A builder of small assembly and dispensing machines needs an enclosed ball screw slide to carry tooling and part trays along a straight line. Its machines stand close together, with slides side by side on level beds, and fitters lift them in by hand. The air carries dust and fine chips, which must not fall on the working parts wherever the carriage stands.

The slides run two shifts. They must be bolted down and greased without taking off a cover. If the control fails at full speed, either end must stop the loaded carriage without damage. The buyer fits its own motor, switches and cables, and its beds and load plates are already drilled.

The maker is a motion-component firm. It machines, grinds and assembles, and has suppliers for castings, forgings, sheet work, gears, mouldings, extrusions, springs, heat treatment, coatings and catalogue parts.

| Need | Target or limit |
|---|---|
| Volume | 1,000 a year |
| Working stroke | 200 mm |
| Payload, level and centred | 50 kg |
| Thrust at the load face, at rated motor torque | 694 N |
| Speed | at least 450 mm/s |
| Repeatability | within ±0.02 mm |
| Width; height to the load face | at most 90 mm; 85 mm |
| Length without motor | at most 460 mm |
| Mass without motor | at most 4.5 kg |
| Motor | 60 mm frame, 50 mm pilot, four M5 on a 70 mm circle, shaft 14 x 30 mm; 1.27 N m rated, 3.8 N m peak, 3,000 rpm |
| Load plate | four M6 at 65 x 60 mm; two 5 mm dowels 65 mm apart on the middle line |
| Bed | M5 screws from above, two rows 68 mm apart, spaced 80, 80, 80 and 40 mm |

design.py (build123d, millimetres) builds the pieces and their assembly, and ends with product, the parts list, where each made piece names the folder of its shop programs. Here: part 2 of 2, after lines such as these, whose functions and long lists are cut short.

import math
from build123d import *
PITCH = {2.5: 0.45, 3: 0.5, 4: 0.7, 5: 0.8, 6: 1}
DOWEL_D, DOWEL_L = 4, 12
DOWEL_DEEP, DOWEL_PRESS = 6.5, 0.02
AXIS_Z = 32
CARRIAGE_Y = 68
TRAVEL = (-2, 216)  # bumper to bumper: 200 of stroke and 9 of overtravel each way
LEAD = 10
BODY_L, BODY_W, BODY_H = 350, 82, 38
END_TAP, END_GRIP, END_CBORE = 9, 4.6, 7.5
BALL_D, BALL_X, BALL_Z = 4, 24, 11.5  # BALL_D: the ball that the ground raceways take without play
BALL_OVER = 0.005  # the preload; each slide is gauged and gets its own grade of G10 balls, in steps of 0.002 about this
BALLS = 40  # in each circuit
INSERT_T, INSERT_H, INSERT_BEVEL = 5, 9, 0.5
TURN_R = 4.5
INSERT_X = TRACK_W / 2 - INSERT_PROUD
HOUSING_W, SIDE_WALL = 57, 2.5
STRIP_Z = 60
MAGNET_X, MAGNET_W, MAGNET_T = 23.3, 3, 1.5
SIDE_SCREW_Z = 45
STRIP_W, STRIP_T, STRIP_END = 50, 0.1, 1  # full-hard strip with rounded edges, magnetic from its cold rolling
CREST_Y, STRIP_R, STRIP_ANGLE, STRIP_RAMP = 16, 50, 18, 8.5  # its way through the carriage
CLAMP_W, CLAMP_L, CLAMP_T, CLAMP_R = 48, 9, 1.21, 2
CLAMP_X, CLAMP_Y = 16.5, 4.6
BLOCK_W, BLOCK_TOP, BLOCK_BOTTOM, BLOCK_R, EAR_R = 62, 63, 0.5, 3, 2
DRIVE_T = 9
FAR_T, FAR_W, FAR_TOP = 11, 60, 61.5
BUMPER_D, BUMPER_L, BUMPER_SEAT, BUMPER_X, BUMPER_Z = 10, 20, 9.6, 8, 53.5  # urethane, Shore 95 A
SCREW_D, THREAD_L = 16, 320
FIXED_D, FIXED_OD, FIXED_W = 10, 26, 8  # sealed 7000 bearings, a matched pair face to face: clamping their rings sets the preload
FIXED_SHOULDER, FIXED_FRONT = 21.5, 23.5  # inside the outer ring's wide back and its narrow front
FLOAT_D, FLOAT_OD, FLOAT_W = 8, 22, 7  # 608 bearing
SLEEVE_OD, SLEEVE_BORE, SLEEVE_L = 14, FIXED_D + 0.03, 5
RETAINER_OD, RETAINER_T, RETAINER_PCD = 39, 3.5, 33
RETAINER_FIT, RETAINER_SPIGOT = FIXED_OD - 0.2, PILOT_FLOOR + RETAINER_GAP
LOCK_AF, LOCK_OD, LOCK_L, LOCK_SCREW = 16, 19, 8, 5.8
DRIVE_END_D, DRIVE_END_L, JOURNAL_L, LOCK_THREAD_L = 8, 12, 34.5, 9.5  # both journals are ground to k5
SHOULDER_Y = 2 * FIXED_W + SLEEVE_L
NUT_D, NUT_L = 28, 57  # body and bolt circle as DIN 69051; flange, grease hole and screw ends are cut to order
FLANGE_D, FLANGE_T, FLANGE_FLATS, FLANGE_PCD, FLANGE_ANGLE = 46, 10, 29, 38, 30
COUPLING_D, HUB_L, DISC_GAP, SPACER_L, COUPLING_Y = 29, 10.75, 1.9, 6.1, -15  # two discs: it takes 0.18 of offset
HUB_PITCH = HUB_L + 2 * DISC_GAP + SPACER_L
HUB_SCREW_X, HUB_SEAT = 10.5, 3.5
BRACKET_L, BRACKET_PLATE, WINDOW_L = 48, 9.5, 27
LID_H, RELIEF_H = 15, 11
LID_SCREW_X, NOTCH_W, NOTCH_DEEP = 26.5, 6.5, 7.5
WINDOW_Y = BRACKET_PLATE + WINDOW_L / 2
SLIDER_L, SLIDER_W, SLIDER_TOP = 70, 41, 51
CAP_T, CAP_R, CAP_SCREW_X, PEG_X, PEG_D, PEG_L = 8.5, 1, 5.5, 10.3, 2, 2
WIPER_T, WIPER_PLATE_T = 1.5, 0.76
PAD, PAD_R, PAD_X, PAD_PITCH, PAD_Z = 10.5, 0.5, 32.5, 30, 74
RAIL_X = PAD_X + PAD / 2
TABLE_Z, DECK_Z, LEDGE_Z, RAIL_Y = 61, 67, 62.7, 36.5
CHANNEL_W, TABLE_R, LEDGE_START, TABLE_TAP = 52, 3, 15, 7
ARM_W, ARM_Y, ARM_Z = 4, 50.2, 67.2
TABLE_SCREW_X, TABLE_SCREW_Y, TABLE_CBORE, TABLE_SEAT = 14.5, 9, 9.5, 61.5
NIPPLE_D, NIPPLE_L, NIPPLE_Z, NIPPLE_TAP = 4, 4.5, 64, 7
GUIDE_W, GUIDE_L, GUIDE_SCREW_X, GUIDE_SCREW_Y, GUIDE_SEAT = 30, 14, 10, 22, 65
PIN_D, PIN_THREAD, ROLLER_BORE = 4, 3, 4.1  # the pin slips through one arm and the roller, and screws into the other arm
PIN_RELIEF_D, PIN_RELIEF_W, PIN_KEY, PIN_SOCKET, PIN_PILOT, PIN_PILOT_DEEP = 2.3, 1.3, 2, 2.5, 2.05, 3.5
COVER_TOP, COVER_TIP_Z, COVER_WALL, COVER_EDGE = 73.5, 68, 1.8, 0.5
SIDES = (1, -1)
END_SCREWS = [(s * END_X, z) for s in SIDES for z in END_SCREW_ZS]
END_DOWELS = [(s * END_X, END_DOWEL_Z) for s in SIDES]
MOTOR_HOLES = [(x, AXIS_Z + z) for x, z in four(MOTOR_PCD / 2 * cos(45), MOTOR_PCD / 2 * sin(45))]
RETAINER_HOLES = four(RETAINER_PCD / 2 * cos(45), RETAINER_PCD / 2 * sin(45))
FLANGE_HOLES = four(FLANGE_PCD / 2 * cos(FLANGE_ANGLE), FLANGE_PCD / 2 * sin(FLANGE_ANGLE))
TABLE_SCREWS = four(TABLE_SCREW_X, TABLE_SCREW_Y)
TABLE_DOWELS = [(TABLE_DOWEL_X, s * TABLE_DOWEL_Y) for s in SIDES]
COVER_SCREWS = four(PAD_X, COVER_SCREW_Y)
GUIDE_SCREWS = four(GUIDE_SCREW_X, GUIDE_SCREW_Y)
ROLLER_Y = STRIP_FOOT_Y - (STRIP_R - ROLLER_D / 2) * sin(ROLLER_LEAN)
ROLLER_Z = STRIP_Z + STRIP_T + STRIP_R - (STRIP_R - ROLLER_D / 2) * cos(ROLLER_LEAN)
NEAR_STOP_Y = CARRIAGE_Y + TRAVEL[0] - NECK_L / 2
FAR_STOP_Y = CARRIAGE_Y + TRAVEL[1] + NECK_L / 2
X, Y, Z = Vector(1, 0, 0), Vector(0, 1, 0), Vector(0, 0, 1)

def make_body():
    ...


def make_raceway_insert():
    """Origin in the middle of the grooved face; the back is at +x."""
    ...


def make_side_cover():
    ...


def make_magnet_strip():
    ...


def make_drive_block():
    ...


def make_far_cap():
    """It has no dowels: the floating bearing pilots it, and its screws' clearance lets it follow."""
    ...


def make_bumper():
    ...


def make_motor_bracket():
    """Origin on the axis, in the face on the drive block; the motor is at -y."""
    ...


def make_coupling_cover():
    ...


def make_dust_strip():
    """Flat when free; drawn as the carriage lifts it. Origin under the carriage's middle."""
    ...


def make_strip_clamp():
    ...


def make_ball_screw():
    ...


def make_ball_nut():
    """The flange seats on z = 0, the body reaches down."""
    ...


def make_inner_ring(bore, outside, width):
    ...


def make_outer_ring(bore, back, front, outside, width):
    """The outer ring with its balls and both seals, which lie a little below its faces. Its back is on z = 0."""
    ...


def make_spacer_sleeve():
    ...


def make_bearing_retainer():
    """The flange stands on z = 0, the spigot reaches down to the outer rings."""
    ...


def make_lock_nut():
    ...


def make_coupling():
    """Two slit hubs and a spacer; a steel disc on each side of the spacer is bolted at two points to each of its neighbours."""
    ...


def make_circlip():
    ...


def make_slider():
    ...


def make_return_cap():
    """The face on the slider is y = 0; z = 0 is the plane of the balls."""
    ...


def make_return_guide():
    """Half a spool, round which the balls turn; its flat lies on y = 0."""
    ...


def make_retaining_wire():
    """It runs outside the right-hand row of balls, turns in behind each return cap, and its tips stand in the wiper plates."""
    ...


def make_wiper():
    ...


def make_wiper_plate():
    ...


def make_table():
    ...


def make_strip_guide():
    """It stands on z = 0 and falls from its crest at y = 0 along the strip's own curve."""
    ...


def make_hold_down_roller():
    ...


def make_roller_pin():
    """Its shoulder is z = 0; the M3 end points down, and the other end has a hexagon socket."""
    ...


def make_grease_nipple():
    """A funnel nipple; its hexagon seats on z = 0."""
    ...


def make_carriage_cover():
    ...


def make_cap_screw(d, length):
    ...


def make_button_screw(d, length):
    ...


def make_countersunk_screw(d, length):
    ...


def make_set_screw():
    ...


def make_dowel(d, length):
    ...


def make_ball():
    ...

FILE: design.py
def ball_circuit():
    """The balls' centres (x, y) in the right-hand circuit: up the raceway, round the far cap, back through the bore."""
    half = SLIDER_L + math.pi * TURN_R
    centres = []
    for k in range(BALLS // 2):
        run = (k + 0.5) * 2 * half / BALLS
        turn = max(run - SLIDER_L, 0) / TURN_R
        centres.append((TURN_R * math.cos(turn), min(run, SLIDER_L) - SLIDER_L / 2 + TURN_R * math.sin(turn)))
    return [(BALL_X - TURN_R + s * x, s * y) for s in SIDES for x, y in centres]


def at(x, y, z, way):
    """A place whose z axis points this way, along the body or across it."""
    return Plane((x, y, z), Y if way.X else X, way).location


if __name__ == "__main__":
    carriage = Pos(0, CARRIAGE_Y, 0)
    far_end = Pos(0, BODY_L, 0) * Rot(0, 0, 180)
    ends = (Pos(), far_end)
    halves = (carriage, carriage * Rot(0, 0, 180))
    sides = [Pos(0, BODY_L / 2, 0) * Rot(0, 0, a) for a in (0, 180)]
    window_y = -DRIVE_T - WINDOW_Y
    float_y = SHOULDER_Y + THREAD_L
    wiper_y = SLIDER_L / 2 + CAP_T
    balls = [(s * x, y) for s in SIDES for x, y in ball_circuit()]

    insert, side_cover, magnet, bumper, clamp = make_raceway_insert(), make_side_cover(), make_magnet_strip(), make_bumper(), make_strip_clamp()
    fixed_inner, fixed_outer = make_inner_ring(FIXED_D, 15, FIXED_W), make_outer_ring(15.6, FIXED_SHOULDER, FIXED_FRONT, FIXED_OD, FIXED_W)
    sleeve, ball, nipple = make_spacer_sleeve(), make_ball(), make_grease_nipple()
    return_cap, return_guide, wiper, wiper_plate = make_return_cap(), make_return_guide(), make_wiper(), make_wiper_plate()
    strip_guide, roller, pin = make_strip_guide(), make_hold_down_roller(), make_roller_pin()
    dowel, wire = make_dowel(DOWEL_D, DOWEL_L), make_retaining_wire()
    hub_screw, m3x12, m4x12, m4x16, m5x16 = (make_cap_screw(*size) for size in ((2.5, 10), (3, 12), (4, 12), (4, 16), (5, 16)))
    guide_screw, clamp_screw, retainer_screw, cap_screw = (make_button_screw(*size) for size in ((2.5, 8), (3, 8), (3, 10), (3, 16)))
    cover_screw, side_screw = make_countersunk_screw(2.5, 8), make_countersunk_screw(3, 8)

    assembly = Compound(children=[
        Pos() * make_body(),  # Body-1
        *[side * Pos(INSERT_X, 0, BALL_Z) * insert for side in sides],  # Raceway insert
        *[side * side_cover for side in sides],  # Side cover
        *[side * Pos(MAGNET_X, 0, STRIP_Z - 0.05) * magnet for side in sides],  # Magnet strip
        *[side * at(HOUSING_W / 2, s * (BODY_L / 2 - CLAMP_Y), SIDE_SCREW_Z, X) * side_screw for side in sides for s in SIDES],  # Side cover screw
        Pos() * make_drive_block(),  # Drive block-1
        far_end * make_far_cap(),  # Far cap-1
        *[at(x, DOWEL_DEEP, z, -Y) * dowel for x, z in END_DOWELS],  # End dowel
        *[end * at(x, -END_GRIP, z, -Y) * m4x12 for end in ends for x, z in END_SCREWS],  # End screw
        *[at(s * BUMPER_X, y, BUMPER_Z, way) * bumper for y, way in ((NEAR_STOP_Y, -Y), (FAR_STOP_Y, Y)) for s in SIDES],  # Bumper
        Pos(0, -DRIVE_T, AXIS_Z) * make_motor_bracket(),  # Motor bracket-1
        *[at(x, -DRIVE_T - BRACKET_PLATE, z, -Y) * m4x16 for x, z in MOTOR_HOLES],  # Bracket screw
        Pos(0, window_y, BLOCK_TOP - LID_H) * make_coupling_cover(),  # Coupling cover-1
        *[Pos(s * LID_SCREW_X, window_y, BLOCK_TOP - NOTCH_DEEP) * m3x12 for s in SIDES],  # Coupling cover screw
        Pos(0, CARRIAGE_Y, STRIP_Z) * make_dust_strip(),  # Dust strip-1
        *[end * Pos(0, CLAMP_Y, STRIP_Z + STRIP_T) * clamp for end in ends],  # Strip clamp
        *[end * Pos(s * CLAMP_X, CLAMP_Y, STRIP_Z + STRIP_T + CLAMP_T) * clamp_screw for end in ends for s in SIDES],  # Strip clamp screw
        *[at(0, y, AXIS_Z, way) * fixed_outer for y, way in ((0, Y), (2 * FIXED_W, -Y))],  # Fixed bearing outer ring
        *[at(0, k * FIXED_W, AXIS_Z, Y) * fixed_inner for k in (0, 1)],  # Fixed bearing inner ring
        at(0, -RETAINER_SPIGOT, AXIS_Z, -Y) * make_bearing_retainer(),  # Bearing retainer-1
        *[at(x, -RETAINER_SPIGOT - RETAINER_T, AXIS_Z + z, -Y) * retainer_screw for x, z in RETAINER_HOLES],  # Retainer screw
        at(0, float_y, AXIS_Z, Y) * make_outer_ring(13, 18.5, 18.5, FLOAT_OD, FLOAT_W),  # Floating bearing outer ring-1
        at(0, float_y, AXIS_Z, Y) * make_inner_ring(FLOAT_D, 12.5, FLOAT_W),  # Floating bearing inner ring-1
        at(0, float_y + FLOAT_W, AXIS_Z, Y) * make_circlip(),  # Circlip-1
        at(0, SHOULDER_Y, AXIS_Z, Y) * make_ball_screw(),  # Ball screw-1
        *[at(0, y, AXIS_Z, Y) * sleeve for y in (2 * FIXED_W, -SLEEVE_L)],  # Spacer sleeve
        at(0, -SLEEVE_L, AXIS_Z, -Y) * make_lock_nut(),  # Lock nut-1
        Pos(0, -SLEEVE_L - LOCK_SCREW, AXIS_Z + LOCK_AF / 2) * make_set_screw(),  # Lock nut set screw-1
        at(0, COUPLING_Y, AXIS_Z, -Y) * make_coupling(),  # Coupling-1
        *[Pos(HUB_SCREW_X, COUPLING_Y - HUB_L / 2 - k * HUB_PITCH, AXIS_Z + HUB_SEAT) * hub_screw for k in (0, 1)],  # Coupling screw
        carriage * make_slider(),  # Slider-1
        carriage * at(0, SLIDER_L / 2, AXIS_Z, Y) * make_ball_nut(),  # Ball nut-1
        *[carriage * at(x, SLIDER_L / 2 + FLANGE_T, AXIS_Z + z, Y) * m4x16 for x, z in FLANGE_HOLES],  # Ball nut screw
        *[carriage * Pos(x, y, BALL_Z) * ball for x, y in balls],  # Ball
        *[half * Pos(0, SLIDER_L / 2, BALL_Z) * return_cap for half in halves],  # Return cap
        *[half * Pos(s * (BALL_X - TURN_R), SLIDER_L / 2, BALL_Z) * return_guide for half in halves for s in SIDES],  # Return guide
        *[half * Pos(0, 0, BALL_Z) * wire for half in halves],  # Retaining wire
        *[half * at(0, wiper_y, BALL_Z, Y) * wiper for half in halves],  # Wiper
        *[half * at(0, wiper_y + WIPER_T, BALL_Z, Y) * wiper_plate for half in halves],  # Wiper plate
        *[half * at(s * CAP_SCREW_X, wiper_y + WIPER_T + WIPER_PLATE_T, BALL_Z, Y) * cap_screw for half in halves for s in SIDES],  # Return cap screw
        carriage * make_table(),  # Table-1
        *[carriage * Pos(x, y, SLIDER_TOP - DOWEL_DEEP) * dowel for x, y in TABLE_DOWELS],  # Table dowel
        *[carriage * Pos(x, y, TABLE_SEAT) * m5x16 for x, y in TABLE_SCREWS],  # Table screw
        *[half * at(RAIL_X, 0, NIPPLE_Z, X) * nipple for half in halves],  # Grease nipple
        *[half * Pos(0, CREST_Y, LEDGE_Z) * strip_guide for half in halves],  # Strip guide
        *[carriage * Pos(x, y, GUIDE_SEAT) * guide_screw for x, y in GUIDE_SCREWS],  # Strip guide screw
        *[half * at(0, ROLLER_Y, ROLLER_Z, X) * roller for half in halves],  # Hold-down roller
        *[half * at(-CHANNEL_W / 2, ROLLER_Y, ROLLER_Z, X) * pin for half in halves],  # Roller pin
        carriage * Pos(0, 0, TABLE_Z) * make_carriage_cover(),  # Carriage cover-1
        *[carriage * Pos(x, y, COVER_TOP) * cover_screw for x, y in COVER_SCREWS],  # Carriage cover screw
    ])

    def copies(name, last, first=1):
        return [f"{name}-{k}" for k in range(first, last + 1)]

    def balls_where(test):
        return [f"Ball-{k + 1}" for k, (x, y) in enumerate(balls) if test(x, y)]

    def put(names, way=None, travel=30):
        names = [names] if isinstance(names, str) else names
        return {"put": names, "from": list(way), "travel": travel} if way else {"put": names}

    def return_cap_group(k, end):
        """A return cap is filled from its deepest balls outward, and the guides are laid on them."""
        depths = sorted({round(end * y, 3) for x, y in balls if end * y > SLIDER_L / 2}, reverse=True)
        return {"group": f"return {k}", "steps": [
            put(f"Return cap-{k}"),
            *[put(name, -end * Y, 12) for depth in depths for name in balls_where(lambda x, y: round(end * y, 3) == depth)],
            put(copies("Return guide", 2 * k, 2 * k - 1), -end * Y, 12)]}

    def made(folder, material, finish, **more):
        return {"folder": folder, "material": material, "finish": finish, **more}

    def thread(male, d, pitch, start, end):
        return {"male": male, "d": d, "pitch": pitch, "from": list(start), "to": list(end)}

    ball_screw = {"bought": "ball screw and nut 16 x 10, C7, nut preloaded by graded balls, thread 320 long, two-flat flange, 10.8 kN", "material": "bearing steel"}
    fixed_bearing = {"bought": "angular contact ball bearing 7000AC-2RZ DF, 10 x 26 x 8, of a matched face-to-face pair with light preload, sealed and greased",
                     "material": "bearing steel", "finish": "bright steel"}
    hub_zs = (HUB_L / 2, HUB_L / 2 + HUB_PITCH)
    axis = {"at": [0, CARRIAGE_Y, AXIS_Z], "axis": [0, 1, 0]}

    product = {
        "name": "Enclosed ball screw slide, 82 wide, 200 stroke",
        "yearly": 1000,
        "pieces": {
            "Body": made("body", "aluminium 6063-T6", "anodised aluminium"),
            "Raceway insert": made("raceway_insert", "bearing steel 100Cr6", "bright steel"),
            "Side cover": made("side_cover", "aluminium 6063-T6", "anodised aluminium"),
            "Drive block": made("drive_block", "aluminium 6061-T6", "anodised aluminium"),
            "Far cap": made("far_cap", "aluminium 6061-T6", "anodised aluminium"),
            "Bumper": made("bumper", "TPU", "black rubber"),
            "Motor bracket": made("motor_bracket", "aluminium 6061-T6", "anodised aluminium"),
            "Coupling cover": made("coupling_cover", "ABS", "#3b3d45 plastic"),
            "Dust strip": made("dust_strip", "stainless spring steel 301", "#0c0d11 gloss black oxide", flexible=True),
            "Strip clamp": made("strip_clamp", "stainless steel 304", "polished stainless steel"),
            "Bearing retainer": made("bearing_retainer", "steel C45", "blackened steel"),
            "Spacer sleeve": made("spacer_sleeve", "steel C45", "bright steel"),
            "Slider": made("slider", "case-hardening steel 16MnCr5", "bright steel"),
            "Return cap": made("return_cap", "acetal (POM)", "black plastic"),
            "Return guide": made("return_guide", "acetal (POM)", "black plastic"),
            "Retaining wire": made("retaining_wire", "stainless steel 304", "stainless steel"),
            "Wiper": made("wiper", "rubber NBR", "black rubber"),
            "Wiper plate": made("wiper_plate", "stainless steel 304", "stainless steel"),
            "Table": made("table", "aluminium 6061-T6", "anodised aluminium", threads=[
                thread(False, PIN_THREAD, PITCH[PIN_THREAD], *[(s * x, -s * ROLLER_Y, ROLLER_Z) for x in (CHANNEL_W / 2 + ARM_W, CHANNEL_W / 2)]) for s in SIDES]),
            "Strip guide": made("strip_guide", "acetal (POM)", "white plastic"),
            "Hold-down roller": made("hold_down_roller", "acetal (POM)", "white plastic"),
            "Roller pin": made("roller_pin", "stainless steel 303", "stainless steel", threads=[
                thread(True, PIN_THREAD, PITCH[PIN_THREAD], (0, 0, -ARM_W), (0, 0, -PIN_RELIEF_W))]),
            "Carriage cover": made("carriage_cover", "ABS", "#45474f plastic"),
            "Ball screw": {**ball_screw, "finish": "bright steel", "grams": 490, "threads": [
                thread(True, SCREW_D, LEAD, (0, 0, 0), (0, 0, THREAD_L)),
                thread(True, FIXED_D, 1, (0, 0, -JOURNAL_L), (0, 0, LOCK_THREAD_L - JOURNAL_L))]},
            "Ball nut": {**ball_screw, "finish": "grey steel", "grams": 210, "threads": [
                thread(False, SCREW_D, LEAD, (0, 0, FLANGE_T - NUT_L + 1), (0, 0, FLANGE_T - 1))]},
            "Fixed bearing outer ring": {**fixed_bearing, "grams": 13},
            "Fixed bearing inner ring": {**fixed_bearing, "grams": 6},
            "Floating bearing outer ring": {"bought": "BEARING 608"},
            "Floating bearing inner ring": {"bought": "BEARING 608"},
            "Circlip": {"bought": "shaft circlip DIN 471 8 x 0.8, groove 7.6 x 0.9", "material": "spring steel", "finish": "blackened spring steel", "grams": 0.24, "flexible": True},
            "Lock nut": {"bought": "precision bearing lock nut M10 x 1, 16 square", "material": "steel", "finish": "blackened steel", "grams": 10, "threads": [
                thread(False, FIXED_D, 1, (0, 0, 0), (0, 0, LOCK_L)),
                thread(False, 3, PITCH[3], (0, LOCK_AF / 2, LOCK_SCREW), (0, FIXED_D / 2, LOCK_SCREW))]},
            "Coupling": {"bought": "clamping double-disc coupling 29 x 31.4, bores 8 and 14, 4 N m", "material": "aluminium", "finish": "aluminium", "grams": 41, "threads": [
                thread(False, 2.5, PITCH[2.5], (HUB_SCREW_X, -0.5, z), (HUB_SCREW_X, -9, z)) for z in hub_zs]},
            "Magnet strip": {"bought": "flexible magnetic strip 3 x 1.5, cut to length", "material": "rubber-bonded ferrite", "finish": "black rubber", "grams": 6},
            "Grease nipple": {"bought": "funnel grease nipple M4, 5 across flats", "material": "brass", "finish": "nickel", "grams": 0.6, "threads": [
                thread(True, NIPPLE_D, PITCH[NIPPLE_D], (0, 0, 0), (0, 0, -NIPPLE_L))]},
            "Ball": {"bought": f"BALL {BALL_D + BALL_OVER}"},
            "End dowel": {"bought": "ISO2338 4x12"},
            "Table dowel": {"bought": "ISO2338 4x12"},
            "End screw": {"bought": "ISO4762 M4x12"},
            "Bracket screw": {"bought": "ISO4762 M4x16"},
            "Ball nut screw": {"bought": "ISO4762 M4x16"},
            "Table screw": {"bought": "ISO4762 M5x16"},
            "Coupling screw": {"bought": "ISO4762 M2.5x10"},
            "Coupling cover screw": {"bought": "ISO4762 M3x12", "finish": "stainless steel"},
            "Strip clamp screw": {"bought": "ISO7380 M3x8", "finish": "stainless steel"},
            "Retainer screw": {"bought": "ISO7380 M3x10"},
            "Return cap screw": {"bought": "ISO7380 M3x16"},
            "Strip guide screw": {"bought": "ISO7380 M2.5x8"},
            "Side cover screw": {"bought": "ISO10642 M3x8", "finish": "stainless steel"},
            "Carriage cover screw": {"bought": "ISO10642 M2.5x8", "finish": "stainless steel"},
            "Lock nut set screw": {"bought": "ISO4026 M3x3"},
        },
        "bodies": {
            "frame": ["Body-1"],
            "screw": ["Ball screw-1", *copies("Fixed bearing inner ring", 2), "Floating bearing inner ring-1", "Circlip-1", *copies("Spacer sleeve", 2),
                      "Lock nut-1", "Lock nut set screw-1", "Coupling-1", *copies("Coupling screw", 2)],
            "carriage": ["Slider-1", "Ball nut-1", *copies("Ball nut screw", 4), *copies("Ball", 2 * BALLS), *copies("Return cap", 2), *copies("Return guide", 4),
                         *copies("Retaining wire", 2), *copies("Wiper", 2), *copies("Wiper plate", 2), *copies("Return cap screw", 4), "Table-1", *copies("Table dowel", 2),
                         *copies("Table screw", 4), *copies("Grease nipple", 2), *copies("Strip guide", 2), *copies("Strip guide screw", 4),
                         *copies("Roller pin", 2), "Carriage cover-1", *copies("Carriage cover screw", 4)],
            "far roller": ["Hold-down roller-1"],
            "near roller": ["Hold-down roller-2"],
        },
        # Each insert is pressed in sideways, and is gripped between the two milled flanks of its seat.
        "joins": [
            *[[name, "Body-1", "press"] for name in copies("Raceway insert", 2) + copies("End dowel", 2)],
            *[[f"Magnet strip-{k}", f"Side cover-{k}", "glue"] for k in (1, 2)],
            *[[name, "Drive block-1", "press"] for name in copies("Bumper", 2)],
            *[[name, "Far cap-1", "press"] for name in copies("Bumper", 4, 3)],
            *[[name, "Ball screw-1", "press"] for name in copies("Fixed bearing inner ring", 2) + ["Floating bearing inner ring-1"]],
            ["Circlip-1", "Ball screw-1", "snap"], ["Coupling-1", "Ball screw-1", "clamp"],
            *[[name, "Slider-1", "press"] for name in copies("Table dowel", 2)],
        ],
        "joints": [
            {"name": "stroke", "type": "slide", "on": "frame", "moves": "carriage", **axis, "range": list(TRAVEL)},
            {"name": "screw", "type": "hinge", "on": "frame", "moves": "screw", **axis},
            *[{"name": name, "type": "hinge", "on": "carriage", "moves": name, "at": [0, CARRIAGE_Y + s * ROLLER_Y, ROLLER_Z], "axis": [1, 0, 0]}
              for name, s in (("far roller", 1), ("near roller", -1))],
        ],
        "couples": [{"follows": "screw", "drive": "stroke", "ratio": -360 / LEAD, "between": ["Ball screw-1", "Ball nut-1"], "unit": True}],
        "stops": [{"joint": "stroke", "at": TRAVEL[k], "between": ["Table-1", f"Bumper-{2 * k + 1}"]} for k in (0, 1)],
        "bends": [["Dust strip-1", name] for name in copies("Strip guide", 2) + copies("Hold-down roller", 2)],
        # Sold without motor, sensors or cables: there is no supply rail, drive or lead in the product.
        "tools": [{"on": "Table-1", "at": [0, CARRIAGE_Y, PAD_Z], "payload_kg": 50}],
        "carries": [{"on": ["Table-1"], "newtons": 490}],
        # The six screws through the two ABS covers take a plastic-safe thread-locker; every other screw goes in with medium thread-locker.
        # Once the inserts are pressed in, the body is bolted down on its base and both raceways are ground in it. It is then washed,
        # body and slider are gauged, and the balls' grade is chosen for a drag of 3 to 8 N without wipers over the whole stroke.
        # Grease holds the balls until the two wires are on; from then on the runner can be handled, and drawn out for service.
        "order": [
            put("Body-1"),
            *[{"put": [f"Raceway insert-{k}"], "path": [[-s * (INSERT_T + 1), 0, 0], [0, 0, BODY_H]]} for k, s in ((1, 1), (2, -1))],
            put(copies("End dowel", 2), -Y),
            return_cap_group(1, 1), return_cap_group(2, -1),
            {"group": "runner", "steps": [
                put("Slider-1"), put(copies("Table dowel", 2), Z), put("@return 1", Y),
                *[put(name, -Y, 80) for name in balls_where(lambda x, y: abs(x) < BALL_X - TURN_R and abs(y) <= SLIDER_L / 2)],
                *[put(name, s * X, 10) for s in SIDES for name in balls_where(lambda x, y: s * x > BALL_X - TURN_R and abs(y) <= SLIDER_L / 2)],
                put("@return 2", -Y), put("Retaining wire-1", X, 10), put("Retaining wire-2", -X, 10),
                *[put(names, end * Y) for k, end in ((1, 1), (2, -1))
                  for names in (f"Wiper-{k}", f"Wiper plate-{k}", copies("Return cap screw", 2 * k, 2 * k - 1))]]},
            put("@runner", -Y, 130),
            put(["Ball screw-1", "Ball nut-1"], Y, 390), put(copies("Ball nut screw", 4), Y),
            put("Spacer sleeve-1", -Y, 50),
            {"group": "drive end", "steps": [
                put("Drive block-1"), put(copies("Bumper", 2), Y),
                *[put([f"Fixed bearing outer ring-{k}", f"Fixed bearing inner ring-{k}"], -Y) for k in (2, 1)],
                put("Bearing retainer-1", -Y), put(copies("Retainer screw", 4), -Y)]},
            put("@drive end", -Y, 60), put(copies("End screw", 4), -Y),
            put("Spacer sleeve-2", -Y), put("Lock nut-1", -Y), put("Lock nut set screw-1", Z),
            put(["Floating bearing outer ring-1", "Floating bearing inner ring-1"], Y), put("Circlip-1", Y),
            {"group": "far end", "steps": [put("Far cap-1"), put(copies("Bumper", 4, 3), -Y)]},
            put("@far end", Y, 40), put(copies("End screw", 8, 5), Y),
            *[step for k, s in ((1, 1), (2, -1)) for step in (
                {"group": f"side {k}", "steps": [put(f"Side cover-{k}"), put(f"Magnet strip-{k}", Z)]},
                put(f"@side {k}", Z, 40), put(copies("Side cover screw", 2 * k, 2 * k - 1), s * X))],
            {"group": "table", "steps": [
                put("Table-1"), put("Grease nipple-1", X), put("Grease nipple-2", -X),
                put(copies("Strip guide", 2), Z), put(copies("Strip guide screw", 4), Z)]},
            put("@table", Z), put(copies("Table screw", 4), Z),
            put("Dust strip-1", Z), put(copies("Hold-down roller", 2), Z),
            put("Roller pin-1", X, 70), put("Roller pin-2", -X, 70),
            put(copies("Strip clamp", 2), Z), put(copies("Strip clamp screw", 4), Z),
            put("Carriage cover-1", Z), put(copies("Carriage cover screw", 4), Z),
            put("Coupling-1", -Y), put(copies("Coupling screw", 2), Z),
            put("Motor bracket-1", -Y, 50),
            *[{"put": [f"Bracket screw-{k + 1}"], "path": [[0, -18, 0], [math.copysign(20, x), 0, 0]]} for k, (x, z) in enumerate(MOTOR_HOLES)],
            put("Coupling cover-1", Z), put(copies("Coupling cover screw", 2), Z),
        ],
        "show": [{"move": {"stroke": 207}, "seconds": 2}, {"move": {"stroke": 107}, "seconds": 1},
                 {"move": {"stroke": 157}, "seconds": 1}, {"move": {"stroke": 0}, "seconds": 2}],
        "spec": {
            "size": [BODY_W, BRACKET_L + DRIVE_T + BODY_L + FAR_T, PAD_Z],
            "grams": 3800,
            "mates": [["Motor bracket-1", "PCD 70"]],
            "work": [{"drive": "screw", "by": "motor", "out": "stroke", "travel": 200, "newtons": 694, "rated": 1270}],
            "loads": [{"on": "Table-1", "newtons": 694, "way": [0, 1, 0], "at": [0, CARRIAGE_Y, PAD_Z]}],
        },
    }
